We want a bomb disposal robot on wheels and tracks, with an arm and gripper, for police and army disposal teams. They send it down a road, up the stairs of a building and over to a suspect bag or shell, and nobody walks up to help if it gets stuck. We'd sell about fifty a year. It's a premium product: it has to work, and price comes second.

On level ground it should do 0.8 m/s, and it must manage stairs of up to 35 degrees. It has to pass a clear opening of 1.05 m, go into a van with a 1.2 m high door, and weigh under 250 kg for the ramp. The arm should reach at least 1.5 m from its shoulder, lift 10 kg at full stretch and 45 kg at 0.6 m from the shoulder. Those are short lifts, standing still. The jaws should open 300 mm at the tips. The operator needs a view from at least 1.15 m up. The rear of the body must bear 2,000 N of kit set down on it. Rain and hosing down are normal, so IP65. Teams already have 48 V chargers. They want half an hour at full drive power, and a battery change with gloves on and no tools. If someone hits the stop, arm and chassis must stay exactly where they are and the picture must stay on.

We're a machining and plate-cutting shop. At fifty a year there's no money for moulds or castings, and we can't grind gear flanks. The teams do their own repairs, so they should get at the radio and controller without taking the arm off.

The designer's answer:

## What the stairs and the arm ask for

My mass estimate by group is hull 77 kg, flippers 60, wheels 40, turret and arm 38, and mast 3: 218 kg in all. The rated mass is 190 kg. I size against 218.

- **Stairs at 35°:** 218 × 9.81 × sin 35° = 1,230 N of pull.
- **10 kg at full stretch:** the load sits 1.62 m out, so 10 × 9.81 × 1.62 = 159 N m. The arm's own weight adds about 250 N m, which makes some 410 N m at the shoulder.
- **45 kg at 0.6 m:** 441 × 0.6 = 265 N m, plus about 114 N m of arm.
- **Landing at 3 g on two wheels:** 218 × 9.81 × 3 / 2 = 3.2 kN a wheel.

## Choices that set the layout

| Question | Taken | Rejected, and why |
|---|---|---|
| Support on stairs | Tracked flippers front and rear | Front pair only: with the centre of mass midway between the axles and, I estimate, 0.31 m up, it shifts 0.31 × tan 35° = 0.22 m back, past the rear axle at 0.207 m |
| Travel motors | One on each axle, diagonally | Both on one axle: two gearboxes of 78 mm and a flipper clutch of 88 mm need 244 mm. The hull has 226 inside, and the two sides would no longer share their pieces |
| Flipper gearing | Worm and wheel round the axle | The arm's strain wave unit: 484 N m peak is too little, and its 21 mm bore can't pass the 55 mm hub |
| Arm motors | Across the joint, inside the tube | In line with the joint: 144 mm of motor behind 67 mm of reducer is 211 mm; with the motor in the tube the joint takes 114 |
| Camera | Lift of 300 mm | Fixed mast: a lens at 1.15 m puts the camera's top at 1.21 m, over the van door |

## Three lanes beside a narrow hull

The hull is 250 mm wide. Outward from the middle plane come the flipper track at 163 to 217 mm, the main track at 226 to 280 and the tyre at 315 to 460. Tyres of 356 mm carry the robot on level ground, with the main track 33 mm clear. On stairs the flippers lie out, with 458 + 414 + 562 = 1,434 mm between idler centres.

Each end of an axle is two concentric parts. The flipper hub is the outer tube, in a crossed roller bearing, and the wheel shaft runs inside it. The flipper can therefore swing while its track runs on the axle's own sprocket. In the landing case the short hub's outer taper bearing takes 3.2 × 298 / 110 = 8.7 kN, against 24 kN static.

Each travel motor gives 120 N m. At the belt's cord radius of 128 mm, two give 1,875 N against the 1,230 needed. Where the tyres bear, at 178 mm, they still give 1,348 N. That is under a tenth to spare on an estimated mass, but the motors' peak of 240 N m doubles it to 2,697 N. The main track drives the other axle.

## Flippers that hold, and slip before they break

A 250 W motor, a 50:1 gearbox and a 33-tooth wheel give 1,650:1, rated at 600 N m and 800 peak. The worm's lead angle is only 6.4°, and a spring brake backs it up. Half the weight on the rear pair takes 1,069 × 0.562 = 601 N m. With uneven weight I estimate 690, so standing up on both pairs is a short lift.

A fall could strip the wheel, so it sits between two 12° cones drawn together by disc springs with 24.6 kN. At a friction of 0.08 they slip at 2 × 0.08 × 24,600 × 0.0484 / sin 12° = 916 N m. Six 8 mm dowels carry that into a flipper plate at 916 / 0.043 / 6 = 3.6 kN each.

## Arm and gripper

| Joint | Reduction | Rated / peak, N m | Worst need, N m |
|---|---|---|---|
| Turret | 875 | 230 / 350 | slewing, to be tested |
| Shoulder | 1,760 | 281 / 484 | 410 |
| Elbow | 1,320 | 281 / 459 | 265 + about 85 of arm = 350, 45 kg with the elbow above the shoulder |
| Wrist | 880 | 113 / 178 | 441 × 0.3 = 132, hand level with 45 kg, plus some 10 for the hand |

Three alike drums hold a four-start worm stage and a strain wave reducer. The shoulder exceeds its rated torque at full stretch. I therefore limit 10 kg stretched out, and 45 kg close in, to under a minute; up to 0.9 m out, 10 kg has no time limit.

In the hand one screw draws a double rack between two finger gears, so both fingers close equally. At the peak of 100 N m a finger the rack carries 2 × 100 / 0.018 = 11 kN. The front needle thrust bearing, 36 kN static, takes it; the rear one, 25 kN, takes the push that opens the fingers. In the fingers' hollow, 185 mm out, that grips with 540 N.

## Pieces and how they are made

| Family | Material | Process, and what it asks |
|---|---|---|
| Hull plates, decks, flipper plates | 6061-T6 | Laser, then jig drilling. The sides' bearing seats are bored. Floor and wall edges are milled, because they space and square the sides |
| Arm base, drums, gear cases, hand, fingers | 6061-T6 | Milled from block; inner corners take the cutter's radius |
| Sprockets, idlers, rollers, turret plate | 6061-T6 | Turned, details milled |
| Turret hub, sprocket and wheel hubs, yokes | 7075-T6 | Turned or milled; keyways or hexagons cut |
| Flipper hubs, clutch cones | C45 | Turned; cones ground |
| Shafts, arm worms, finger gears, rack | 42CrMo4 | Turned, milled or hobbed; worms, gears and rack hardened |
| Arm worm wheels, grip nut | phosphor bronze | Turned; wheels hobbed |
| Hand cover, board trays | PA12 | Powder printed, so no mould |
| Deck, radio case and hand cover gaskets | EPDM | Laser cut |

We can't grind flanks, so the flipper and turret worms are bought with their wheels. Tyres, tracks, bearings, motors, strain wave units, cameras and drives are bought too. The strain wave units are built to order, as a standard housing of size 32 is wider than the 124 mm drum, and all three drums are alike.

## Power, stop and cables

The pack is 48 V, 30 Ah, or 1,440 Wh. Two motors at 750 W and 85 per cent, plus 100 W of electronics, draw 1,865 W: 46 minutes.

The stop opens the contactor and a separate stop line that feeds the brakes, so they close whatever a sinking arm feeds back. The radio and all the cameras hang on a converter ahead of the contactor. The hand drive goes dead with the trunk's 48 V, so the hand camera has a 24 V pair of its own in the trunk. That pair has small plugs of its own, as wider trunk plugs wouldn't pass the drums' 12 mm cable holes. It is fused at 0.5 A by the controller, so that a short in the arm doesn't take the radio down. One 6 mm trunk runs up through the turret and the hollow joints, inside liners with a 14 mm bore.

## Assembly and service

Each hull side is built on the bench with bearings, hubs, clutch, worm and travel motor, then joined to the floor. Flippers and tracks follow, then decks, turret, arm, hand, battery, mast and wheels. The deck is split behind the arm: its rear part carries radio and controller, and lifts off with the arm in place once the battery is off. The front clutch and most of the travel drive still lie under the arm base.

## Check against the brief

| Target | Verdict |
|---|---|
| 0.8 m/s on level ground | Met: 320°/s on a 178 mm tyre is 0.99 m/s |
| Stairs of 35° | Pull met: 1,875 N on the tracks, rated, against 1,230; grip and balance to be tested |
| 1.05 m opening | Met: 920 mm over the tyres |
| 1.2 m door | Met: 1,068 mm, mast down |
| Under 250 kg | Met at the rated 190 kg and at my estimate of 218; to be weighed |
| Reach 1.5 m | Met: 665 + 655 + 423 = 1,743 mm |
| 10 kg at full stretch | Torque met for under a minute: 410 of 484 N m. Straight ahead, the front flippers must be down on the floor, since by my estimate the tyres alone barely balance it; to be tested. The controller blocks this lift and the 45 kg one until the flipper encoders show them down, and keeps them there until the load is off |
| 45 kg at 0.6 m | Torque met for under a minute, front flippers down on the floor: shoulder 379 of 484 N m, elbow 350 of 459 as long as it isn't behind the shoulder. A smooth load needs pad friction of 441 / (2 × 540) = 0.41; to be tested. Safe hold missed: a dropped shell can go off, so the hand must be able to hold twice the load. Wet rubber won't give 0.82 on smooth steel, so the hand needs twice the grip, and the pads must show 0.41 wet. Motor, screw, rack and finger gears have still to be worked out for 200 N m a finger, which puts 2 × 200 / 0.018 = 22 kN on the rack |
| Jaws 300 mm | Met: about 335 mm |
| View from 1.15 m | Met: lens at 1,307 mm |
| 2,000 N on the rear | Strong enough by calculation, to be tested. In the deck a 100 mm strip, 8 mm thick, over 226 mm sees 106 MPa, and at most 106 × 100 / 63 = 168 where the power socket's hole leaves 63 mm of it; 6061-T6 yields at about 240. In use the battery covers most of it, and the kit stands on the battery's 2 mm hood. Between the side plates a like strip of hood alone would see 106 × 190 / 226 × (8 / 2)² = 1,426 MPa. An 8 mm aluminium plate therefore lies under the hood, resting on both side plates, and sees 106 × 190 / 226 = 89 MPa |
| IP65 | To be tested |
| 48 V; half an hour | Half an hour: met, 46 minutes, calculated. The teams' chargers: not shown. Our 13 lithium cells in series are full at 13 × 4.2 = 54.6 V, so the buyer has still to tell us the chargers' end voltage and plug |
| Battery with gloves, no tools | No tools: met, with four latches and one plug. Gloves: the handle opens 111 × 50 mm, but the management lead's 18 mm plug is to be tested. An arm folded back lies over the battery and has to be raised first; with a flat pack that takes a charger in the rear socket. To spare teams that, the controller has to warn the operator to raise the arm while the pack still can |
| Stop holds and keeps the picture | Holding: to be tested. Picture: met, as mast, driving and hand cameras are all fed ahead of the contactor |
| Radio and controller with the arm on | Met, once the battery is off |
| Fifty a year without moulds or castings | Met for the pieces we make. The tracks have a pitch of their own, so their maker must still confirm that they need no new mould |
| Getting back with nobody to help | Not shown. Each side has one travel motor, and if that or its brake fails, the side stands still. How the robot then gets out, and what it does when the radio link drops, has to be worked out before release |
| Cost | Not costed |

Weak spots, the first two still open:

- Arm and flippers can collide. The flippers stand upright only with the arm raised, and the controller keeps them apart. It must also keep a folded-back arm from swinging into the mast.
- The clutch needs resetting as it wears. If it slipped on the stairs the robot could tip back, so before a climb the controller stands it up on its flippers, and refuses if their encoders show a slip. Whether a jolt on the stairs loads the clutch harder than that is to be tested. With half the weight on the rear idlers it slips at 916 / 601 = 1.5 g; if a jolt gets there, clutch and worm wheel must be made stronger.
- Each flipper hub and its plate are reamed together and stay a numbered pair, and so do each arm drum and its reducer.

## Tipping and dropped shells

The model that follows shows none of the controller's software, so its locks have still to be written and tried. Nor does it have the stronger grip. No robot goes to a team before it has that and all the controller's locks, and its pads have passed wet.

design.py (build123d, millimetres) builds the pieces and their assembly, and ends with product, the parts list, where each made piece names the folder of its shop programs. Its other words: bodies: what moves as one, the first standing still; joins: how the copies of a body hold; joints: a tree, each at 0 in the pose drawn; couples: gears, screws, belts and cables; rolls: how it runs on the floor; cables: drawn only; order: each copy with the way it comes from, and how far; show: about six seconds of the product at work; along: threaded on before the wire is fixed; carries: the load of its use; yearly: how many are made in a year; spec: the ratings, loads, sizes and flows of such a product; drives: what moves each axis; tools: tool points with their payload; tolerances: datums, sizes and fits that matter, by piece. Part 1 of 6:

FILE: design.py
import math
from contextlib import contextmanager
from functools import cache

from build123d import *

# Wheel-and-track bomb disposal robot. Forward is -y, the robot's left is +x.
# Along an axle, "out" is the distance from the robot's middle plane.

# ---------------------------------------------------------------- standard sizes
PITCH = {3: 0.5, 4: 0.7, 5: 0.8, 6: 1.0, 8: 1.25, 12: 1.5, 20: 2.5, 22: 1.5}  # M12 and M22 are fine: glands, panel units
CLEAR = {3: 3.4, 4: 4.5, 5: 5.5, 6: 6.6, 8: 9.0}  # ISO 273
COUNTERBORE = {3: 6.0, 4: 8.0, 5: 10.0, 6: 11.0}
CAP_HEAD = {3: (5.5, 2.5), 4: (7, 3), 5: (8.5, 4), 6: (10, 5), 8: (13, 6)}  # ISO 4762: head, key
SUNK_HEAD = 2.24  # ISO 10642: head over shank
BEARINGS = {"6004": (20, 42, 12), "6805": (25, 37, 7), "6810": (50, 65, 7), "6900": (10, 22, 6), "6902": (15, 28, 7), "6907": (35, 55, 10), "7204": (20, 47, 14), "32905": (25, 42, 12), "32906": (30, 47, 12)}
CUP_W = 9  # of both taper roller bearings
NEEDLE_THRUST, NEEDLE_CAGE, NEEDLE_RACE = {"AXK1024": (10, 24), "AXK1528": (15, 28)}, 3, 2.75  # DIN 5405; heights of the cage on its thin washer, and of the thick washer
NEEDLE_H = NEEDLE_CAGE + NEEDLE_RACE
CIRCLIPS = {20: (19, 1.2, 4.0), 25: (23.9, 1.2, 4.4), 30: (28.6, 1.5, 5.0)}  # DIN 471: groove, thickness, lug
KEY_W, KEY_H, KEY_L, KEY_SUNK, KEY_PROUD = 8, 7, 50, 4, 3.3  # DIN 6885
LEAD_IN, TIGHT = 0.5, 0.01  # TIGHT: interference of a pressed bearing
GLAND_DEEP, GLAND_WIDE = 1.6, 2.7  # for O-rings of 2: from the groove's floor to the bore, and its width
RAMP_L, RAMP_ANGLE = 1.5, 20  # lead-in of a gear case's bore for its O-ring, ISO 3601-2
SHIM_T = 0.5  # nominal: shims are picked to take out the end float
GASKET_T, GASKET_GAP = 1, 0.8  # flat rubber, free and squeezed
FOAM_T = 1.2  # closed-cell foam in the same gap, under the thin covers
VENT_THREAD, VENT_L, VENT_BORE, VENT_FLATS, VENT_H = 12, 10, 6, 16, 6  # screw-in membrane vent, M12 x 1.5
ROLLER_BORE, ROLLER_SPLIT, ROLLER_OD, ROLLER_W = 55, 85, 120, 15  # bolted crossed roller bearing RU85
ROLLER_INNER_PCD, ROLLER_OUTER_PCD, ROLLER_SUNK = 65, 105, 5.4  # RU85: 8 x M5 in the inner ring, 8 counterbored holes in the outer
ROLLER_LAND, ROLLER_WAY, ROLLER_RELIEF = 79, 92, 0.5  # what turns touches the inner ring only, what stands the outer

# ---------------------------------------------------------------- hull
AXLE_Y, AXLE_Z = 207, 178
HULL_OUT, SIDE_T, WALL_T, DECK_T = 125, 12, 10, 8
HULL_IN = HULL_OUT - SIDE_T
HULL_FRONT, HULL_REAR, HULL_LOW, HULL_HIGH = -295, 395, 80, 310
FLOOR_Z, HULL_RIM, DECK_Z = HULL_LOW + WALL_T, HULL_HIGH - GASKET_GAP, HULL_HIGH + DECK_T
FLOOR_SCREWS_Y, WALL_SCREWS_Z = (-265, -105, 50, 205, 365), (115, 200, 285)
BASE_SCREWS_Y, DECK_SCREWS_Y, EDGE_X = (-275, -140, -60, 25), (165, 240, 360), HULL_OUT - SIDE_T / 2
DECK_JOINT, DECK_GAP, BEAM_W = 49, 0.4, 26  # the deck behind the arm lifts off alone; its front edge lies on a beam
BEAM_Z, BEAM_SCREWS_X, BEAM_SCREWS_Y = HULL_RIM - SIDE_T / 2, (-85, 0, 85), (DECK_JOINT - 7, DECK_JOINT + 7)
PORT_Z, PORT_D, CHARGE_X = 270, 22, 60  # driving camera in front, tether and charging sockets behind
HULL_VENT = (CHARGE_X, PORT_Z - FLOOR_Z)  # in the rear wall, in line with the sockets
BASE_PIN, BASE_PIN_Y, BASE_PIN_DEEP, BASE_PIN_FLOAT = 6, -230, 8, 0.5  # a dowel through arm base and deck into each side; the right one stands in slots
# The milled edges of floor and walls space and square the sides; a dowel through each side into each of the three keeps the bearing seats in line
HULL_PIN, HULL_PIN_L, FLOOR_PIN_Y, WALL_PIN_Z, WALL_GAP = 5, 20, -25, 160, 0.1  # WALL_GAP: for the sealant under a wall
GEARBOX_HALF, GEARBOX_IN, GEARBOX_OUT = 55, 2, 80  # travel gear motor
TORQUE_AT, TORQUE_PIN, TORQUE_SEAT, TORQUE_BUSH, TORQUE_EYE = (-90, 45), 16, 20, 28, (84, 108)  # it rides on its shaft, and its arm on this pin
READER_Y, READER_SCREWS = -55, (-11, 11)  # flipper encoder, under the axle
# Electronics: place, then width, length and height
MODULES = {"Travel drive": ((-55, 0), (96, 190, 36)), "Converter": ((50, -60), (70, 110, 34)), "Contactor": ((50, 65), (50, 60, 42)), "Brake chopper": ((94, 65), (32, 80, 34))}
ARM_SOCKET_X, ARM_SOCKET_SIZE = 34, (24, 36, 25)  # under the deck beam
SERVO_X, SERVO_Y, SERVO_SIZE = (-72, 0, 72), 337, (60, 68, 34)
CONTROLLER_Y, CONTROLLER_SIZE = 320, (150, 84, 30)
RADIO_SIZE, EAR = (44, 110, 28), 6

# ---------------------------------------------------------------- running gear
TYRE_R, TYRE_W, TYRE_OUT, TREAD, TREAD_COUNT, CROWN_R = 178, 145, 460, 6, 12, 95
TYRE_SEAM, TYRE_RING = (1.5, 2), (124, 3)  # mould seam round the crown: height, width; rib on each sidewall: radius, width
TREAD_CHEVRON = [(-42, 0), (-22, 22), (-6, 22), (-22, 0)]  # round the tyre, across it
TREAD_BARS = [[(-2, 8), (16, 10), (36, 32), (22, 36), (2, 22)], [(-14, 32), (-1, 30), (18, 60), (20, 82), (8, 82), (5, 63)], [(-40, 46), (-28, 44), (-18, 62), (-16, 82), (-28, 82), (-30, 64)]]
WHEEL_MID = TYRE_OUT - TYRE_W / 2
RIM_SEAT, RIM_FLANGE, RIM_HALF, RIM_DISC = 77, 93, 51, (385, 389)
WHEEL_PCD, WHEEL_PILOT = 72, 44
TRACK_W, TRACK_BACK, TRACK_CORD = 54, 8, 1
LUG_H, LUG_FOOT, LUG_TOP = 10, 25, 18
COG_H, COG_FOOT, COG_TOP, COG_W, MAIN_COG_W = 8, 27, 20, 24, 50  # drive cogs inside the track
FLIPPER_TRACK_OUT, MAIN_TRACK_OUT = 163, 226
SPROCKET_TEETH, SPROCKET_R, SPROCKET_ROOT, SPROCKET_RIM, SPROCKET_WEB = 18, 127, 117.5, 111, 6
TRACK_PITCH = 2 * math.pi * (SPROCKET_R + TRACK_CORD) / SPROCKET_TEETH  # of all three belts; the wheels stand so that each path is a whole number of links
SPROCKET_MID = (FLIPPER_TRACK_OUT + TRACK_W + MAIN_TRACK_OUT) / 2
SPROCKET_W = SPROCKET_MID - FLIPPER_TRACK_OUT
SPROCKET_RIB, SPROCKET_FLANGE = 5, 13  # the rib keeps the main track from walking inward
SPROCKET_PCD, SPROCKET_PILOT, GUIDE_PCD, GUIDE_D, GUIDE_T = 80, 50, 232, 290, 4
ROLLER_OUT, PLATE_OUT, PLATE_T = 120, 142, 8
HUBS = {"Long": (36, 96), "Short": (83, 97)}  # flipper hubs: inner bearing, and shoulder of the hexagon; the long one carries the worm wheel
HUB_ENDS = {"Long": 10, "Short": HUBS["Short"][0]}  # where the hexagon starts
HUB_OUT, HUB_FLATS, HUB_FLANGE, HUB_PIN, HUB_PIN_L, HUB_PIN_PCD, HUB_STEP, SEAL_W = 212, 50, 104, 8, 14, 86, 100, 7
HUB_PLAY = 0.05  # comes off the hexagon
HUB_PIN_PLAY = 0.02  # of the plate's dowels in the hub
PIN_PLAY, PIN_FLOAT = 0.02, 0.5  # of a pair of dowels, one slides into a hole and one into a slot that points at the hole
YOKE_CHEEK, YOKE_HALF, YOKE_IN, YOKE_R = 14, 38, 57, 76  # ties the two hubs of an axle, round the gearbox
YOKE_PLAY, YOKE_SHIM, YOKE_FLOAT = 0.05, 1, 0.2  # more play in its hexagons; the shim beside it is picked to leave this float
CONE_R, CONE_ANGLE, CONE_LAND, CONE_GAP = 47, 12, 1, 1.5
CLUTCH_SLEEVE, CLUTCH_PITCH, CLUTCH_THREAD, CLUTCH_BORE, CLUTCH_BOSS_END = 65, 2, 22, 80, 3  # M65 x 2; the inner cone's boss stands out of the case's bore
CLUTCH_BUSH, CLUTCH_BUSH_L, CLUTCH_FLANGE, CLUTCH_FLANGE_T = 86, 11, 92, 2  # the bush in which that boss runs: seat, length in the case's floor, flange
CLUTCH_TIGHT, CLUTCH_PLAY = 0.08, 0.14  # the bush's interference, and the boss's play before the bush is pressed in
CLUTCH_PIN, CLUTCH_PIN_L, CLUTCH_PIN_DEEP, CLUTCH_PCD = 8, 22, 9.5, 79  # the inner cone slides on these dowels, which are pressed in with retaining compound
SPRING_D, SPRING_BORE, SPRING_T, SPRING_FREE, SPRING_FITTED = 140, 72, 5, 9, 6.5  # disc spring DIN 2093 B 140
SPRING_GUIDE, SPRING_GUIDE_L, CLUTCH_NUT_D, CLUTCH_NUT_T = SPRING_BORE - 0.6, 4, 88, 11
SHAFT_D, SHAFT_STUB, SHAFT_COLLAR, SHAFT_END, SHAFT_TIP = 30, 25, 35, 392, 426
HUB_JOINT, WHEEL_HUB_END = 285, 395
KEYS_OUT = (41, 252, 358)  # middles of the keys for gearbox, sprocket hub and wheel hub
IDLER_R, IDLER_DISH, ROAD_R, SPOOL_R, SPOOL_CAP_T, SPOOL_CAP_PCD = 137, 12, 50, 30, 3, 51
STUB_D, STUB_PCD, STUB_PILOT, STUB_FLANGE, STUB_IN, STUB_CLIP, STUB_END = 20, 34, 12, 46, 160, 216, 220
WHEEL_TIGHT = 0.03  # seats P7 in idlers, rollers and spools, whose outer rings turn under the load
STUB_CENTRE = (7, 6)  # the hole in its end: diameter and depth
TENSION_Z, TENSION_FLANGE, TENSION_SCREWS, JACK_OUT, JACK_Z, JACK_BOLT = 242, 66, [(x, y) for x in (-17, 17) for y in (-17, 11)], 186, 288, 60
TAKE_UP, LET_OUT, JACK_DROP, JACK_SCREWS = 10, 3, 40, [(-14, 0), (14, 0)]  # a spool slides that far down and up
ROD_D, ROD_PCD, ROD_FLANGE_T = 18, 38, 8
# Flippers, along and above the line from axle to idler
FLIPPERS = {
    "Front": dict(way=-1, angle=27, idler=458, rod=(415, -35), spool=(212, 101), road=[(138, -115), (299, -103)], range=(-45, 90),
                  outline=[(-62, 72, 55), (120, 96, 8), (180, 92, 4), (180, 128, 8), (244, 128, 8), (244, 86, 4), (522, 60, 60), (522, -48, 40), (319, -130, 30), (91, -148, 30), (-62, -52, 50)],
                  windows=[(329, 3, 80), (197, -30, 84)]),
    "Rear": dict(way=1, angle=17, idler=562, rod=(519, -35), spool=(312, 69), road=[(404, -111)], range=(-45, 82),  # the left one would meet the mast a little beyond 82
                 outline=[(-62, 66, 55), (280, 64, 4), (280, 96, 8), (344, 96, 8), (344, 62, 4), (626, 60, 60), (626, -48, 40), (424, -140, 30), (334, -140, 30), (-62, -58, 50)],
                 windows=[(195, -14, 84), (419, -14, 70)]),
}
# Worm sets: module, starts, worm's pitch diameter, wheel's teeth and face
FLIPPER_SET, TURRET_SET, ARM_SET = (4, 1, 36, 33, 28), (4, 1, 36, 25, 28), (2, 4, 24, 44, 16)
BACKLASH = 0.07  # each tooth is thinner by this much of the module
# Gear cases of flippers and turret, about the worm's axis
BLOCK_FOOT, BLOCK_FLOOR, BLOCK_HALF, BLOCK_GAP, BLOCK_END, BLOCK_WALL = 31, 6, 28, 49, 67, 3.5
BLOCK_BORE, BLOCK_PLAY, BLOCK_SEAL, BLOCK_PIN, BLOCK_PIN_PROUD = 70, 0.2, BLOCK_FLOOR / 2 - BLOCK_HALF, 8, 6
BLOCK_SCREWS, BLOCK_PINS = [(x, y) for x in (-49, 49) for y in (-21, 21)], [(-30, 21), (30, 21)]
CAP_T, CAP_SCREWS = 8, [(x, y) for x in (-22.5, 22.5) for y in (-22.5, 22.5)]  # the bearing cap takes the worm's thrust, 14 kN when the clutch slips
DRIVE_PILOT, DRIVE_PCD, DRIVE_SEAT = 32, 40, 2.8  # face of a planetary gearbox of 52: pilot and 4 x M5; the cap's floor under their heads

# ---------------------------------------------------------------- deck
BOX_HALF = 107
BASE_REAR, BASE_TOP, BASE_ROOF, BASE_WALL, BASE_FLANGE, BASE_LEAN = 46, 374, 10, 6, 8, 8
RIBS_Y, RIB_T, PLUG_Y, PLUG_Z = (-180, -100, -20), 6, -210, 347
BATTERY_Y, BATTERY_L, BATTERY_H, HOOD_T, BATTERY_FLOOR, BATTERY_SIDE = 187.5, 275, 185, 2, 6, 12
HOOD_PLATE_T = 8  # under the hood, on both sides: bears kit set down on the battery
BATTERY_POCKETS = [(-52, 92, 66, 160, 18), (-124, -98, 66, 168, 11)]  # along, along, up, up, corner
BATTERY_POCKET_DEPTH = 7
HOOD_SCREWS_Z, BATTERY_FEET, BATTERY_GLAND, HANDLE_SCREWS = (30, 170), (-100, 100), (-75, 160), (-45, 45)
POWER_AT, POWER_PINS, POWER_SCREWS, POWER_PROUD = (42, 96), (-8, 8), (-24, 24), 10  # the latches draw the battery onto these pins
BATTERY_PINS = [(side * (BOX_HALF - BATTERY_SIDE / 2), y) for side in (-1, 1) for y in (-70, 70)]  # they enter before the contacts do
BATTERY_PIN, BATTERY_PIN_SEAT, BATTERY_PIN_L = 8.2, 7, 22
HANDLE_W, HANDLE_H, HANDLE_T = 111, 50, 10  # the raised bail's opening, after MIL-STD-1472
LATCH_Y, LATCH_SCREWS, LATCH_X, KEEPER_Z, KEEPER_SCREWS = (124, 300), (-16, 16), 116, 88, (-6, 6)
CASE_Y, CASE_L, CASE_H, CASE_WALL = 363, 64, 97, 5
CASE_SCREWS = [(x, y) for x in (-101, 101) for y in (-26, 26)]
DECK_WAY = 20  # hole for the leads to the radio case
CASE_LEADS = [(-88, -8), (88, -10)]  # to the mast camera and its lift
AERIAL_X, AERIAL_H, STOP_X, SWITCH_X, PANEL_HOLE = 72, 157, -24, 28, 22.3  # stop button and key switch
MAST_FOOT_Y, MAST_SHELF, MAST_SCREWS = (34, 108), 362, [(y, z) for y in (44, 90) for z in (272, 288)]
GUIDE_AT, LIFT_AT, LIFT_MOTOR_AT, CAMERA_AT = (140, 86), (176, 84), (180, 45), (163, 80)
GUIDE_TUBE, GUIDE_BORE, GUIDE_SEAT, GUIDE_BUSH_L, GUIDE_ROD, LIFT_TUBE, LIFT_ROD = 30, 24, 25, 40, 20, 36, 22
MAST_TOP, MAST_STROKE, BAND_Z, BAND_T, CAMERA_Z, MAST_PLATE_T, CAMERA_PCD = 790, 300, 655, 20, 858, 10, 76
HEAD_H, HEAD_WALL, HEAD_FRONT, HEAD_SCREW = 22, 4, -15, 4  # the boss under the camera's plate, which takes both rods
HEAD_LEAD = (-6, 27)  # way of the camera's lead
CLIP_AT, CLIP_Z, CLIP_W, LIFT_LEAD = (GUIDE_AT[0] - 19, GUIDE_AT[1]), 554, 8, 5  # holds the lift's lead on the guide tube
CAMERA_D, CAMERA_BASE, CAMERA_TILT_Z, CAMERA_BALL, CAMERA_SLOT = 124, 35, 149, 59, 74

# ---------------------------------------------------------------- arm
TURRET_Y, TURRET_D, TURRET_T, SHOULDER_Z = -205, 144, 12, 490
TURRET_BEARING_Z = BASE_TOP - 2
TURRET_TOP = TURRET_BEARING_Z + ROLLER_W + TURRET_T
SUPPORT_X, SUPPORT_R, SUPPORT_T, SUPPORT_COVER_T = -18, 54, 58, 3
TURRET_PCD, TURRET_WAY, TURRET_PIN, TURRET_PIN_DEEP, TURRET_SPIGOT = 38, 20, 8, 12, 3  # screws and dowels through hub, plate and support
TURRET_KEY = (16, 10, 25, 6, 4.3)  # DIN 6885: width, height, length, depth in the hub and in the wheel
SUPPORT_EDGE, SUPPORT_FOOT, SUPPORT_TOE, SUPPORT_BLEND = 2, 4, 3, 11  # the foot flares that far to front and rear, and ends that high
SUPPORT_WAY_L = 30  # the cable's way up from the turret
SUPPORT_COVER_SCREWS = [(0, 42), (-36, -62), (36, -62)]
UPPER_TUBE, FORE_TUBE, TUBE_D, TUBE_BORE = 533, 520, 70, 63
SHOULDER_ANGLE, FOREARM_ANGLE, HAND_ANGLE, FINGER_ANGLE = 32, 11.3, 25, 11
DRUM_D, DRUM_L, DRUM_BORE, DRUM_END, DRUM_EDGE, DRUM_BLEND = 124, 103, 110, 5, 8, 6
GEAR_ROOM, DRY_ROOM, PARTITION_Z, PARTITION_T, PARTITION_PCD = 100, 80, 27, 2.5, 88  # the greased gears are walled off from encoder and leads
WAY_D, WAY_R, WAY_L, WAY_SLANT = 12, 24, 45, (16, 12)  # drilled from the motor's bore past the gears into the dry room
MESH_Z, SOCKET_R, NOSE_AT, SOCKET_L, SPIGOT_L = 40, 37, 6, 66, 44
# A tube's ends are bored in two steps: the O-ring passes clear of slit and slot in the mouth, and is squeezed only by the ramp behind them
TUBE_MOUTH, TUBE_MOUTH_L, TUBE_SEAT, TUBE_RAMP, SPIGOT_PLAY = 65, 35, 63.6, 15, 0.08  # diameters, length, degrees
SPIGOT_D, SPIGOT_NOSE, SPIGOT_END = TUBE_MOUTH - SPIGOT_PLAY, TUBE_SEAT - SPIGOT_PLAY, SOCKET_L + SPIGOT_L
TUBE_PIN, TUBE_PIN_AT, TUBE_SEAL_AT, CARRIER_SUNK = 6, 8, 40, 1.5  # dowel and O-ring of a spigot, from its shoulder; its screws' heads lie that deep
CARRIER_D, CARRIER_IN, CARRIER_SCREW, CARRIER_SEAT, MOTOR_PCD, NOSE_BEARING = 52, 62, 88, 14, 40, 24
REDUCER_IN, REDUCER_END, REDUCER_FLANGE, OUTPUT_Z, REDUCER_PCD, OUTPUT_PCD, INPUT_PCD = 47, 54, 9, 114, 116, 76, 33
OUTPUT_D, INPUT_D, INPUT_TUBE, WHEEL_WEB = 94, 42, 28, 6
# Size and ratio of the reducer; N m at the joint, on average and at the peak; degrees a second at the motor's 3000 rpm
# Duty: 10 kg is carried without limit up to 0.9 m out from the shoulder. 10 kg stretched out and 45 kg close in are lifts of under a minute, with the robot standing.
ARM_JOINTS = {"shoulder": (32, 160, 281, 484, 10), "elbow": (32, 120, 281, 459, 13.5), "wrist": (25, 80, 113, 178, 20)}
SPLINE_D, REDUCER_PIN, REDUCER_PIN_PCD = {25: 85, 32: 110}, 4, 117  # circular spline of each size, and the dowels of its flange
ARM_MOTORS, TAIL_PCD = {"Arm motor": 144, "Wrist motor": 120}, 30  # lengths
OUTPUT_PIN, OUTPUT_PIN_L, OUTPUT_PIN_DEEP, PILOT_DEEP, REDUCER_SEAL = 8, 14, 6, 4.2, 97.4  # the dowels are pressed into the link and slide into the output
LINER_D, LINER_PILOT, LINER_FLANGE, LINER_FLANGE_T, LINER_END, LINER_FLAT = 18, 36, 56, 4, 18, 8.2
LINER_PCD, LINER_THREAD, LINER_PLAY, LINER_FACE = 47, 6, 0.03, OUTPUT_Z - 0.2  # its flange slides into the output and is screwed down, just under the link's seat
# Worm wheel and wave generator turn as one in two bearings: one on the partition, in the plane of the mesh, and one in the output flange
WHEEL_BEARING_Z, INPUT_BEARING_Z = 33.5, OUTPUT_Z - LINER_FLANGE_T - SHIM_T - BEARINGS["6805"][2]
ENCODER_D, ENCODER_Z, ENCODER_SCREWS = 44, (17, 25), [(-26, 0), (26, 0)]
TRAY_D, TRAY_T, TRAY_GAP, TRAY_LEADS = 62.4, 4, 16, [(6, 55.4, 135), (2.5, 58, 120)]  # notches: lead, circle and angle
BOARD_L, BOARD_W, BOARD_T, BOARD_Z, BOARD_SCREWS = 104, 54, 1.6, 6, [(-47, 22), (-33, -23), (33, 23), (47, -22)]
BOARD_PLUGS, TRUNK_PLUG_Y = {"motor": (-27, 0), "brake": (-1, 3), "motor encoder": (-2, 12), "joint encoder": (1, 21)}, 19
BOARD_X = TRAY_T + TRAY_GAP + BOARD_L / 2
TUBE_ENDS = {"Upper arm tube": [(0, 90), (180, 270)], "Forearm tube": [(0, 180), (0, 180)]}  # at each end: angle of the slit, and of the dowel's slot
COLLAR_D, COLLAR_L, COLLAR_LUG, COLLAR_EAR, COLLAR_SCREWS, SLIT, SLIT_L = 77, 36, 54, 15, (10, 26), 2, 34
ELBOW_AXIS, ELBOW_TAIL, ELBOW_FLANGE_D, ELBOW_FLANGE_T = 22, 16, 104, 8
SPACER_D, SPACER_T = 120, 7
# Hand: x across, y up, z forward from the wrist axis
HAND_W, HAND_H, HAND_REAR, HAND_FRONT, NOSE_FRONT, NOSE_W = 120, 96, -70, 54, 90, 68
HAND_ROOM, BULKHEAD = (-50, 56, 44, 20), (9, 15)  # right, left, half height, corner
HAND_CORNERS = [(x, y) for x in (-53.5, 53.5) for y in (-41.5, 41.5)]
LID_SCREWS, LID_T = [(y, z) for y in (-17, 17) for z in (-60, 24)], 2
COVER_W, COVER_H, COVER_R, COVER_END, COVER_T = 112, 92, 24, -190, 2.5
HAND_CAMERA_SCREWS, HAND_SEAM = [(x, z) for x in (-22, 22) for z in (2, 28)], -53
ROLL_MODULE, ROLL_TEETH, PINION_TEETH, ROLL_MOTOR_ANGLE, ROLL_MOTOR_PCD = 1.25, 48, 18, -32, 33
RETAINER_D, RETAINER_T, RETAINER_PCD = 76, 2, 66
ROLL_SHAFT, SPINDLE_PIN, SOCKET_FLOOR = 10, 4, -180.3
ROLL_GEAR_Z, SPINDLE_REAR, SPINDLE_PCD, GRIP_MOTOR_PCD, GRIP_MOTOR_END, PINION_PIN = (24, 36), 42, 24, 48, -125, 42
PALM_REAR, PALM_FRONT, PALM_HALF, PIVOT_Z, BUSH_D, PIVOT_D = 98, 156, 33, 125, 42, 22
GRIP_MODULE, GRIP_TEETH, GRIP_FACE, GRIP_SCREW, GRIP_LEAD = 2, 18, 28, 14, 3  # a Tr14 x 3 screw draws a double rack between the finger gears
RACK_D, RACK_PLAY, RACK_PITCH, RACK_Z, RACK_GAPS, BUSH_IN = 36, 0.08, 12, (103, 131), range(-3, 2), 16  # with the fingers shut
NUT_D, NUT_Z, NUT_FLATS, NUT_FLATS_L, NUT_THREAD, NUT_PITCH, NUT_NOSE = 23, (62, 91.5), 21, 10, 20, 1, 8  # the bronze nut, whose nose screws into the rack, M20 x 1
RACK_BOSS, RACK_BORE, RACK_ROOM, COLLAR_Z, GRIP_THREAD_END, GRIP_RELIEF = 27.5, 14.5, 142, (141.5, 145.5), 112, 5  # COLLAR_Z: the screw's thrust collar
SPINDLE_FLOOR, SPINDLE_BUSH = 55, (10, 14, 10)  # seat of the rear thrust bearing; bore, outside and length of a sintered bush
GRIP_R = GRIP_MODULE * GRIP_TEETH / 2
PIVOT_X = RACK_PITCH + GRIP_R
PALM_SCREWS = [(x, y) for x in (-7, 7) for y in (-26, 26)]
ROOT_CHEEK, ROOT_SCREWS, FINGER_SCREWS = (34, 46), (-6.5, 6.5), (56, 74)
ROOT_TONGUE, ROOT_SLOT, ROOT_CUTTER, PIVOT_SEAL = 12, 40, 32, 28  # a tongue on each journal drives the root
FINGER_TAIL, FINGER_TIP, FINGER_T, FINGER_H, PAD_T, FINGER_GAP = 49, 298, 18, 40, 3, 3
TIP_BEVEL, TIP_HALF = 16, 9
FINGER_WAVE = [(60, 55, 32), (8, 75, -64), (19, 35, 32)]  # straight, then radius and turn
PAD_RIB, PAD_GROOVE, PAD_GROOVE_DEEP = 5, 0.6, 0.3
PAD_SCREWS = [[(x, y) for y in (-11, 11)] for x in (-22, 0, 0, 0)]  # from the middle of each straight


# ================================================================ features
def ring(pcd, count, start=0):
    return [(pcd / 2 * math.cos(math.radians(start + 360 * k / count)), pcd / 2 * math.sin(math.radians(start + 360 * k / count))) for k in range(count)]


OUTPUT_SCREWS = [p for k, p in enumerate(ring(OUTPUT_PCD, 16)) if k % 8 in (0, 1, 7)]
OUTPUT_PINS, SPINDLE_PINS = ring(OUTPUT_PCD, 2, 90), ring(SPINDLE_PCD, 2, 45)
LINER_SCREWS = ring(LINER_PCD, 3)
INNER_SCREWS, OUTER_SCREWS = ring(ROLLER_INNER_PCD, 8, 22.5), ring(ROLLER_OUTER_PCD, 8, 22.5)
TURRET_SCREWS, TURRET_PINS = ([ring(TURRET_PCD, 9)[k] for k in places] for places in ((1, 3, -3, -1), (2, -2)))
REDUCER_PINS, REDUCER_SCREWS = ring(REDUCER_PIN_PCD, 4, 22.5), [p for k, p in enumerate(ring(REDUCER_PCD, 16, 22.5)) if k % 4]
HUB_PINS, CLUTCH_PINS, DRIVE_SCREWS = ring(HUB_PIN_PCD, 6), ring(CLUTCH_PCD, 8), ring(DRIVE_PCD, 4)


def level(z, up=1):
    """The plane at height z, looking up or down, with x kept."""
    return Plane((0, 0, z), (1, 0, 0), (0, 0, up))


def facing(origin, normal, x):
    return Plane(origin, x, normal)


def broken(points):
    """A profile of (radius, z), in which (radius, z, c) is a corner with a chamfer c."""
    out = []
    for k, p in enumerate(points):
        if len(p) == 2:
            out.append(p)
            continue
        for q in (points[k - 1], points[(k + 1) % len(points)]):
            t = p[2] / math.dist(p[:2], q[:2])
            out.append((p[0] + (q[0] - p[0]) * t, p[1] + (q[1] - p[1]) * t))
    return out


def rounded(points):
    """A sketch through (x, y), in which (x, y, r) is a corner with a radius r."""
    marks = []
    for k, p in enumerate(points):
        here = Vector(*p[:2])
        if len(p) == 2:
            marks.append([here])
            continue
        a, b = ((Vector(*q[:2]) - here).normalized() for q in (points[k - 1], points[(k + 1) % len(points)]))
        half = math.radians(a.get_angle(b)) / 2
        marks.append([here + a * (p[2] / math.tan(half)), here + (a + b).normalized() * (p[2] / math.sin(half) - p[2]), here + b * (p[2] / math.tan(half))])
    edges = []
    for mark, after in zip(marks, marks[1:] + marks[:1]):
        if len(mark) == 3:
            edges.append(Edge.make_three_point_arc(*mark))
        if (after[0] - mark[-1]).length > 1e-5:
            edges.append(Edge.make_line(mark[-1], after[0]))
    return Face(Wire(edges))


def oblong(x0, x1, y0, y1, r=0):
    return rounded([(x, y, r) if r else (x, y) for x, y in ((x0, y0), (x1, y0), (x1, y1), (x0, y1))])


def disc(d, x=0, y=0):
    return Face(Wire.make_circle(d / 2, Plane((x, y, 0))))


def hexagon(flats):
    return rounded(ring(flats / math.cos(math.radians(30)), 6))


def pad(sketch, z0, z1, plane=Plane.XY, mode=Mode.ADD):
    extrude(plane.offset(z0) * sketch, z1 - z0, dir=plane.z_dir, mode=mode)


def pocket(sketch, z0, z1, plane=Plane.XY):
    pad(sketch, z0, z1, plane, Mode.SUBTRACT)


def spun(points):
    return Solid.revolve(Plane.XZ * rounded(broken(points)), 360, Axis.Z)


def turn(points, plane=Plane.XY, mode=Mode.ADD):
    add(plane * spun(points), mode=mode)


def holes(plane, points, *steps, sunk=0):
    """Holes down from the plane; each step is (diameter, depth)."""
    profile, top = [(0, 0)], 0
    if sunk:
        top = (sunk - steps[0][0]) / 2
        profile.append((sunk / 2, 0))
    for d, depth in steps:
        profile += [(d / 2, -top), (d / 2, -depth)]
        top = depth
    tool = spun(profile + [(0, -top)])
    add([plane.location * Pos(*p) * tool for p in points], mode=Mode.SUBTRACT)


def hole_and_slot(plane, points, pin, depth):
    """For a pair of dowels: the first locates, the second only keeps the piece from turning."""
    (x0, y0), (x1, y1), r = *points, (pin + PIN_PLAY) / 2
    holes(plane, [(x0, y0)], (2 * r, depth))
    pocket(Pos(x1, y1) * Rot(0, 0, math.degrees(math.atan2(y1 - y0, x1 - x0))) * oblong(-r - PIN_FLOAT, r + PIN_FLOAT, -r, r, r), -depth, 0, plane)


def clearance(plane, points, size, depth):
    holes(plane, points, (CLEAR[size], depth))


def countersunk(plane, points, size, depth):
    holes(plane, points, (CLEAR[size], depth), sunk=SUNK_HEAD * size)


def counterbored(plane, points, size, seat, depth):
    holes(plane, points, (COUNTERBORE[size], seat), (CLEAR[size], depth))


def tapped(plane, points, size, depth, through=False):
    holes(plane, points, (size, depth), *([] if through else [(size - PITCH[size], depth + 2.5 * PITCH[size])]))


def tube_of(outside, bore, z0, z1, c=0):
    edge = (c,) if c else ()
    return [(bore / 2, z0, *(edge if bore else ())), (outside / 2, z0, *edge), (outside / 2, z1, *edge), (bore / 2, z1, *(edge if bore else ()))]


def seal_groove(d, bore, z):
    """The profile of an O-ring's groove about z, in a shaft of diameter d that stands in that bore."""
    root = bore / 2 - GLAND_DEEP
    return [(d / 2, z - GLAND_WIDE / 2), (root, z - GLAND_WIDE / 2), (root, z + GLAND_WIDE / 2), (d / 2, z + GLAND_WIDE / 2)]


def gasket(outline, points, size, *openings, thick=GASKET_T):
    with BuildPart() as sheet:
        pad(outline, 0, thick)
        for opening in openings:
            pocket(opening, 0, thick)
        clearance(level(thick), points, size, thick)
    return sheet.part


def keyway(bore, z0, z1):
    pocket(oblong(0, bore / 2 + KEY_PROUD, -KEY_W / 2, KEY_W / 2), z0, z1)


def flats(width, z0, z1, plane=Plane.XY):
    """Leaves a tongue of that width, along x."""
    for side in (-1, 1):
        pocket(oblong(-20, 20, side * width / 2, side * 20), z0, z1, plane)


# ---------------------------------------------------------------- gearing
def lead_angle(gears):
    return math.asin(gears[0] * gears[1] / gears[2])


def wheel_r(gears):
    return gears[0] * gears[3] / math.cos(lead_angle(gears)) / 2


def centres(gears):
    return wheel_r(gears) + gears[2] / 2


def lead(gears):
    return math.pi * gears[2] * math.tan(lead_angle(gears))


def toothed(module, teeth, z0, z1, helix=0):
    """Involute teeth of 20 degrees, right-handed; half way up, a tooth lies on +x."""
    r = module * teeth / math.cos(helix) / 2
    pressure = math.atan(math.tan(math.radians(20)) / math.cos(helix))
    base, root, tip = r * math.cos(pressure), r - 1.25 * module, r + module
    involute = lambda a: math.tan(a) - a
    half = lambda q: (math.pi * r / teeth - BACKLASH * module) / 2 / r + involute(pressure) - involute(math.acos(min(base / q, 1)))
    twist = (z1 - z0) * math.tan(helix) / r
    point = lambda q, a: Vector(q * math.cos(a - twist / 2), q * math.sin(a - twist / 2), z0)
    low = max(base, root)
    flank = [low + (tip - low) * k / 4 for k in range(5)]
    edges = []
    for k in range(teeth):
        a, step = 2 * math.pi * k / teeth, 2 * math.pi / teeth
        for side in (-1, 1):
            edges.append(Edge.make_spline([point(q, a + side * half(q)) for q in flank]))
            if low > root:
                edges.append(Edge.make_line(point(root, a + side * half(low)), point(low, a + side * half(low))))
        edges.append(Edge.make_three_point_arc(point(tip, a - half(tip)), point(tip, a), point(tip, a + half(tip))))
        edges.append(Edge.make_three_point_arc(point(root, a + half(low)), point(root, a + step / 2), point(root, a + step - half(low))))
    section = Face(Wire(edges))
    if helix:
        return Solid.extrude_linear_with_rotation(section, (0, 0, z0), (0, 0, z1 - z0), math.degrees(twist))
    return Solid.extrude(section, (0, 0, z1 - z0))


def wheel_teeth(gears):
    add(toothed(gears[0], gears[3], -gears[4] / 2, gears[4] / 2, lead_angle(gears)))


def wheel_rim(gears):
    return wheel_r(gears) + 1.5 * gears[0]


def throated_teeth(gears):
    """A worm wheel whose rim and teeth wrap the worm; half way up, a tooth lies on +x."""
    module, _, worm_d, teeth, face = gears
    r, throat, hob = wheel_r(gears), worm_d / 2 - module, 0.6 * worm_d
    pressure = math.radians(20)
    base = r * math.cos(pressure)
    involute = lambda a: math.tan(a) - a
    sections = []
    for k in range(-3, 4):
        z = k * (face + 1) / 6
        shift, twist = hob - math.sqrt(hob ** 2 - z ** 2), math.pi / teeth + z * math.tan(lead_angle(gears)) / r
        thin = BACKLASH * module + 0.3 * shift
        half = lambda q: (math.pi * r / teeth + thin - 2 * shift * math.tan(pressure)) / 2 / r - involute(pressure) + involute(math.acos(min(base / q, 1)))
        root, top = r - 1.25 * module + shift, wheel_rim(gears) + 0.5
        flanks = [[Vector(q * math.cos(twist + side * half(q)), q * math.sin(twist + side * half(q)), z) for q in (root, (root + top) / 2, top)] for side in (-1, 1)]
        sections.append(Wire([Edge.make_three_point_arc(*flanks[0]), Edge.make_line(flanks[0][2], flanks[1][2]), Edge.make_three_point_arc(*flanks[1][::-1]), Edge.make_line(flanks[1][0], flanks[0][0])]))
    gap = Solid.make_loft(sections)
    revolve(Plane.XZ * (oblong(0, wheel_rim(gears), -face / 2, face / 2) - disc(2 * throat, centres(gears))), Axis.Z)
    add([Rot(0, 0, 360 * k / teeth) * gap for k in range(teeth)], mode=Mode.SUBTRACT, clean=False)


def groove_foot(gears):
    """Width of a worm's groove at its root."""
    return lead(gears) / gears[1] / 2 + BACKLASH * gears[0] - 2.5 * gears[0] * math.tan(math.radians(20))


def worm_thread(gears, half):
    """Cuts a right-handed thread of 40 degrees from -half to half; at z = 0 a groove lies on +x."""
    root, top = gears[2] / 2 - 1.25 * gears[0], gears[2] / 2 + gears[0] + 0.2
    foot, mouth = groove_foot(gears) / 2, groove_foot(gears) / 2 + (top - root) * math.tan(math.radians(20))
    section = Plane.XZ * rounded([(root, -foot), (top, -mouth), (top, mouth), (root, foot)])
    groove = Solid.sweep(section, Wire([Edge.make_helix(lead(gears), lead(gears), root)]), is_frenet=True)
    step = lead(gears) / gears[1]
    for k in range(math.floor((-half - mouth) / step) - gears[1] + 1, math.ceil((half + mouth) / step)):
        add(Pos(0, 0, k * step) * groove, mode=Mode.SUBTRACT, clean=False)


# ---------------------------------------------------------------- track paths
def track_path(wheels):
    """The cord line round (x, y, radius of the track's inner face), anticlockwise; a negative radius presses on the back.
    Gives arcs (centre, radius, start, sweep) and the straight runs after them."""
    cords = [(Vector(x, y), r + TRACK_CORD) for x, y, r in wheels]
    runs = []
    for (a, ra), (b, rb) in zip(cords, cords[1:] + cords[:1]):
        runs.append((math.atan2((b - a).Y, (b - a).X) - math.asin((rb - ra) / (b - a).length), math.sqrt((b - a).length ** 2 - (rb - ra) ** 2)))
    path = []
    for k, (centre, r) in enumerate(cords):
        sweep = (math.copysign(1, r) * (runs[k][0] - runs[k - 1][0])) % (2 * math.pi)
        path.append((centre, r, runs[k - 1][0], math.copysign(sweep, r), runs[k][1]))
    return path


def on_arc(centre, r, heading):
    return centre + Vector(math.sin(heading), -math.cos(heading)) * r


def track_length(path):
    return sum(r * sweep + run for _, r, _, sweep, run in path)


def track_point(path, along):
    """Place and heading on the cord line."""
    along %= track_length(path)
    for centre, r, start, sweep, run in path:
        if along <= r * sweep:
            return on_arc(centre, r, start + along / r), start + along / r
        along -= r * sweep
        if along <= run + 1e-6:
            return on_arc(centre, r, start + sweep) + Vector(math.cos(start + sweep), math.sin(start + sweep)) * along, start + sweep
        along -= run


def track_links(path):
    return round(track_length(path) / TRACK_PITCH)


def first_cog(path, tooth):
    """How far along the path a cog lies, near the middle of the first wheel, when that has a tooth at this angle."""
    _, r, start, sweep, _ = path[0]
    step = 2 * math.pi / SPROCKET_TEETH
    gap = math.radians(tooth) + step / 2 + math.pi / 2
    return r * (gap + round((start + sweep / 2 - gap) / step) * step - start)


SPOOL_PRESS = -(SPOOL_R + LUG_H + TRACK_BACK)
MAIN_PATH = track_path([(AXLE_Y, 0, SPROCKET_R), (0, TENSION_Z - AXLE_Z, SPOOL_PRESS), (-AXLE_Y, 0, SPROCKET_R)])


def flipper_path(end):
    f = FLIPPERS[end]
    return track_path([(0, 0, SPROCKET_R), *[(*p, ROAD_R) for p in f["road"]], (f["idler"], 0, IDLER_R), (*f["spool"], SPOOL_PRESS)])


@cache
def sprocket_angle(way):
    """Where a tooth of the front (-1) or rear (1) sprockets points, from +y toward +z: the main tracks set it."""
    if way > 0:
        return 0
    step = track_length(MAIN_PATH) / track_links(MAIN_PATH)
    cogs = [track_point(MAIN_PATH, first_cog(MAIN_PATH, 0) + k * step)[0] for k in range(track_links(MAIN_PATH))]
    foremost = min(cogs, key=lambda p: p.X)
    return math.degrees(math.atan2(foremost.Y, foremost.X + AXLE_Y)) + 180 / SPROCKET_TEETH


def finger_line(depth):
    """The fingers' wave as edges, that far behind the gripping face; x along the finger from its pivot, y outward."""
    here, heading, edges = Vector(FINGER_TAIL, FINGER_GAP - PIVOT_X + depth), 0, []
    for run, radius, angle in FINGER_WAVE:
        bend = here + Vector(math.cos(heading), math.sin(heading)) * run
        r, sweep = math.copysign(radius, angle) - depth, math.radians(angle)
        centre = on_arc(bend, -r, heading)
        edges += [Edge.make_line(here, bend), Edge.make_three_point_arc(bend, on_arc(centre, r, heading + sweep / 2), on_arc(centre, r, heading + sweep))]
        heading += sweep
        here = on_arc(centre, r, heading)
    return edges + [Edge.make_line(here, (FINGER_TIP, here.Y))]


def finger_band(near, far):
    a, b = finger_line(near), finger_line(far)
    return Face(Wire([*a, *b, Edge.make_line(a[0] @ 0, b[0] @ 0), Edge.make_line(a[-1] @ 1, b[-1] @ 1)]))


# ================================================================ hull
def wall_screws():
    return [(y, z) for y in (HULL_FRONT + WALL_T / 2, HULL_REAR - WALL_T / 2) for z in WALL_SCREWS_Z] + [(y, HULL_LOW + WALL_T / 2) for y in FLOOR_SCREWS_Y]


def wall_pins():
    return [(y, WALL_PIN_Z) for y in (HULL_FRONT + WALL_T / 2, HULL_REAR - WALL_T / 2)] + [(FLOOR_PIN_Y, HULL_LOW + WALL_T / 2)]


def edge_pin(edge, at):
    holes(edge, [(at, 0)], (HULL_PIN + 0.02, HULL_PIN_L - SIDE_T + 1))


def base_pins(y, z0, z1):
    """A round hole for the left dowel, and a slot across the hull for the right one."""
    r = BASE_PIN / 2 + 0.01
    pocket(disc(2 * r, EDGE_X, y), z0, z1)
    pocket(oblong(-EDGE_X - r - BASE_PIN_FLOAT, -EDGE_X + r + BASE_PIN_FLOAT, y - r, y + r, r), z0, z1)


def jack_arm_screws():
    return [(x, JACK_Z - AXLE_Z) for x in (-12, 12)]


def block_size(gears):
    """A gear case's half length, and how far it reaches beyond the wheel's axis."""
    low = round(wheel_rim(gears) + 1 + BLOCK_WALL)
    return max(low, BLOCK_END), low


def block_screws(gears):
    """About the wheel's axis, with the worm at +y."""
    half, low = block_size(gears)
    return [(x, centres(gears) + y) for x, y in BLOCK_SCREWS] + [(side * (half - 15), 15 - low) for side in (-1, 1)]


def block_pins(gears):
    return [(x, centres(gears) + y) for x, y in BLOCK_PINS]


TORQUE_PIN_AT = (-AXLE_Y - TORQUE_AT[0], TORQUE_AT[1])


def hull_side(side):
    """Seen from outside, origin between the axles on the inner face. The flipper drive is on the axle at +x."""
    face, seat = level(SIDE_T), ROLLER_OUT - HULL_IN
    axles, rim = [(AXLE_Y, 0), (-AXLE_Y, 0)], facing((0, HULL_RIM - AXLE_Z, SIDE_T / 2), (0, 1, 0), (1, 0, 0))
    with BuildPart() as plate:
        pad(oblong(side * HULL_FRONT, side * HULL_REAR, HULL_LOW - AXLE_Z, HULL_RIM - AXLE_Z), 0, SIDE_T)
        holes(face, axles, (ROLLER_OD, SIDE_T - seat), (ROLLER_WAY, SIDE_T))
        tapped(level(seat), [(a + x, y) for a, _ in axles for x, y in OUTER_SCREWS], 5, seat, through=True)
        countersunk(face, [(side * y, z - AXLE_Z) for y, z in wall_screws()], 5, SIDE_T)
        holes(face, [(side * y, z - AXLE_Z) for y, z in wall_pins()], (HULL_PIN, SIDE_T))
        countersunk(face, [(side * y, BEAM_Z - AXLE_Z) for y in BEAM_SCREWS_Y], 4, SIDE_T)
        countersunk(face, [(AXLE_Y + x, y) for x, y in block_screws(FLIPPER_SET)], 6, SIDE_T)
        holes(level(0, -1), [(AXLE_Y + x, -y) for x, y in block_pins(FLIPPER_SET)], (BLOCK_PIN + 0.02, BLOCK_PIN_PROUD + 0.5))
        holes(face, [TORQUE_PIN_AT], (TORQUE_SEAT, SIDE_T))
        tapped(face, [(x, TENSION_Z - AXLE_Z + y) for x, y in TENSION_SCREWS], 6, SIDE_T, through=True)
        clearance(face, jack_arm_screws(), 5, SIDE_T)
        tapped(face, [(-AXLE_Y + x, READER_Y - 12) for x in READER_SCREWS], 3, SIDE_T, through=True)
        if side > 0:
            tapped(face, [(y, z - AXLE_Z) for y, z in MAST_SCREWS], 6, SIDE_T, through=True)
        tapped(rim, [(side * y, 0) for y in BASE_SCREWS_Y + DECK_SCREWS_Y], 6, 16)
        holes(rim, [(side * BASE_PIN_Y, 0)], (BASE_PIN, BASE_PIN_DEEP))
    return plate.part


def make_left_hull_side():
    return hull_side(1)


def make_right_hull_side():
    return hull_side(-1)


def ears(x, y, size):
    return [(x, y + way * (size[1] / 2 + EAR)) for way in (-1, 1)]


def make_floor():
    with BuildPart() as floor:
        pad(oblong(-HULL_IN, HULL_IN, HULL_FRONT, HULL_REAR), 0, WALL_T)
        feet = [p for at, size in MODULES.values() for p in ears(*at, size)] + [p for x in SERVO_X for p in ears(x, SERVO_Y, SERVO_SIZE)]
        tapped(level(WALL_T), feet, 4, 6.5)
        for side in (-1, 1):
            edge = facing((side * HULL_IN, 0, WALL_T / 2), (side, 0, 0), (0, 1, 0))
            tapped(edge, [(y, 0) for y in FLOOR_SCREWS_Y], 5, 15)
            edge_pin(edge, FLOOR_PIN_Y)
    return floor.part

def end_wall(ports, vent=False):
    with BuildPart() as wall:
        pad(oblong(-HULL_IN, HULL_IN, WALL_GAP, HULL_RIM - FLOOR_Z), -WALL_T / 2, WALL_T / 2)
        tapped(level(WALL_T / 2), [(x, PORT_Z - FLOOR_Z) for x in ports], PORT_D, WALL_T, through=True)
        if vent:
            tapped(level(WALL_T / 2), [HULL_VENT], VENT_THREAD, WALL_T, through=True)
        for side in (-1, 1):
            edge = facing((side * HULL_IN, 0, 0), (side, 0, 0), (0, 1, 0))
            tapped(edge, [(z - FLOOR_Z, 0) for z in WALL_SCREWS_Z], 5, 15)
            edge_pin(edge, WALL_PIN_Z - FLOOR_Z)
    return wall.part


def make_end_wall():
    return end_wall([0])


def make_rear_wall():
    return end_wall([0, -CHARGE_X], vent=True)


def radio_ears():
    return [(y, CASE_Y) for _, y in ears(0, 0, RADIO_SIZE)]


def power_plug(x, y, play=0):
    return oblong(x - 12 - play, x + 12 + play, y - 18 - play, y + 18 + play, 5)


def power_screws():
    return [(POWER_AT[0], POWER_AT[1] + dy) for dy in POWER_SCREWS]


def beam_screws():
    return [(x, BEAM_SCREWS_Y[1]) for x in BEAM_SCREWS_X]


def make_deck_beam():
    with BuildPart() as beam:
        pad(oblong(-HULL_IN, HULL_IN, DECK_JOINT - BEAM_W / 2, DECK_JOINT + BEAM_W / 2), -SIDE_T / 2, SIDE_T / 2)
        tapped(level(SIDE_T / 2), beam_screws(), 4, 8.5)
        tapped(level(-SIDE_T / 2, -1), [(ARM_SOCKET_X + x, -DECK_JOINT) for _, x in ears(0, 0, ARM_SOCKET_SIZE)], 4, 8.5)
        for side in (-1, 1):
            tapped(facing((side * HULL_IN, 0, 0), (side, 0, 0), (0, 1, 0)), [(y, 0) for y in BEAM_SCREWS_Y], 4, 10)
    return beam.part


def make_front_deck():
    with BuildPart() as deck:
        pad(oblong(-HULL_OUT, HULL_OUT, HULL_FRONT, DECK_JOINT - DECK_GAP, 3), 0, DECK_T)
        pocket(oblong(-BOX_HALF + BASE_WALL, BOX_HALF - BASE_WALL, HULL_FRONT + 16, DECK_JOINT - BEAM_W / 2, 6), 0, DECK_T)  # hatch under the arm base
        clearance(level(DECK_T), [(x, y) for x in (-EDGE_X, EDGE_X) for y in BASE_SCREWS_Y], 6, DECK_T)
        base_pins(BASE_PIN_Y, 0, DECK_T)
    return deck.part


def make_rear_deck():
    top = level(DECK_T)
    with BuildPart() as deck:
        pad(oblong(-HULL_OUT, HULL_OUT, DECK_JOINT, HULL_REAR, 3), 0, DECK_T)
        pocket(power_plug(*POWER_AT, 0.3), 0, DECK_T)
        holes(top, [(-84, CASE_Y)], (DECK_WAY, DECK_T))
        holes(top, [(x, BATTERY_Y + y) for x, y in BATTERY_PINS], (BATTERY_PIN_SEAT, DECK_T))
        countersunk(top, beam_screws(), 4, DECK_T)
        countersunk(top, [(x, y) for x in (-EDGE_X, EDGE_X) for y in DECK_SCREWS_Y], 6, DECK_T)
        countersunk(level(0, -1), [(x, -CASE_Y - y) for x, y in CASE_SCREWS], 4, DECK_T)
        latches = [(x, y + dy) for x in (-LATCH_X, LATCH_X) for y in LATCH_Y for dy in LATCH_SCREWS]
        tapped(top, latches + radio_ears() + power_screws() + ears(0, CONTROLLER_Y, CONTROLLER_SIZE), 4, DECK_T, through=True)
    return deck.part


def make_deck_gasket():
    """Under the rear deck only: front deck and arm base stand metal on metal."""
    rim = [(x, y) for x in (-EDGE_X, EDGE_X) for y in DECK_SCREWS_Y]
    return gasket(oblong(-HULL_OUT, HULL_OUT, DECK_JOINT, HULL_REAR, 3), rim + beam_screws(), 6, oblong(-HULL_IN, HULL_IN, DECK_JOINT + BEAM_W / 2, HULL_REAR - WALL_T))


# ================================================================ axles
def flipper_hub(kind):
    """z is "out". Hub and plate are reamed together, and stay a numbered pair; the plate's dowels slide into the hub.."""
    (seat, shoulder), start, (_, inner, wide), (_, outer, _) = HUBS[kind], HUB_ENDS[kind], BEARINGS["32905"], BEARINGS["32906"]
    r, c, flange, cup = ROLLER_BORE / 2, LEAD_IN, ROLLER_OUT + ROLLER_W, HUB_OUT - SEAL_W - wide
    mouth = [(inner / 2, seat), (inner / 2 + 0.2, seat - 1), (inner / 2 + 0.2, start, c)] if start < seat else [(inner / 2, start, c)]
    with BuildPart() as hub:
        turn([*mouth, (r, start, 1), (r, flange), (ROLLER_LAND / 2, flange), (ROLLER_LAND / 2, flange + ROLLER_RELIEF), (HUB_FLANGE / 2, flange + ROLLER_RELIEF, c), (HUB_FLANGE / 2, PLATE_OUT, c),
              (r, PLATE_OUT), (r, HUB_OUT, c), (outer / 2, HUB_OUT, c), (outer / 2, cup), (outer / 2 - 2, cup), (outer / 2 - 2, HUB_STEP), (inner / 2 - 2, HUB_STEP), (inner / 2 - 2, seat + wide), (inner / 2, seat + wide)])
        pocket(disc(HUB_FLANGE) - hexagon(HUB_FLATS - HUB_PLAY), start, shoulder)
        clearance(level(PLATE_OUT), INNER_SCREWS, 5, PLATE_OUT - flange)
        holes(level(PLATE_OUT), HUB_PINS, (HUB_PIN + HUB_PIN_PLAY, PLATE_OUT - flange), sunk=HUB_PIN + 0.6)
    return hub.part


def make_long_flipper_hub():
    return flipper_hub("Long")


def make_short_flipper_hub():
    return flipper_hub("Short")


def make_flipper_yoke():
    """x along the flipper, the long hub at +z.."""
    near, far = HUB_ENDS["Long"], -HUB_ENDS["Short"]
    with BuildPart() as yoke:
        pad(rounded([(YOKE_R, -YOKE_HALF), (YOKE_R, YOKE_HALF), (-YOKE_HALF, YOKE_HALF, YOKE_HALF), (-YOKE_HALF, -YOKE_HALF, YOKE_HALF)]) & disc(2 * YOKE_R), far - YOKE_CHEEK, near + YOKE_CHEEK)
        pocket(oblong(-YOKE_R, YOKE_IN, far, near, 10.5), -YOKE_HALF, YOKE_HALF, Plane.XZ)
        pocket(hexagon(HUB_FLATS + YOKE_PLAY), far - YOKE_CHEEK, near + YOKE_CHEEK)
    return yoke.part


# The worm wheel sits on two ground cones, which two disc springs, squeezed 5 mm in all, draw together with 24.6 kN. In grease it slips at some 920 N m,
# before its teeth come to harm. The clutch is run in, and its nut is then set by the slip torque. Springs and nut lie outside the gear case:
# a hook spanner reaches the nut from above, through the opened deck.
MESH_OUT = HULL_IN - BLOCK_FOOT
SLEEVE_END = HUB_ENDS["Long"] + YOKE_CHEEK + YOKE_FLOAT + YOKE_SHIM - MESH_OUT  # from the wheel's middle, as the next two
SPRING_SEAT = -BLOCK_HALF - CLUTCH_BOSS_END
NUT_SEAT = SPRING_SEAT - 2 * SPRING_FITTED
NUT_RIM = facing((CLUTCH_NUT_D / 2, 0, NUT_SEAT - CLUTCH_NUT_T / 2), (1, 0, 0), (0, 1, 0))


def cone_r(z):
    return CONE_R + (abs(z) - CONE_LAND) * math.tan(math.radians(CONE_ANGLE))
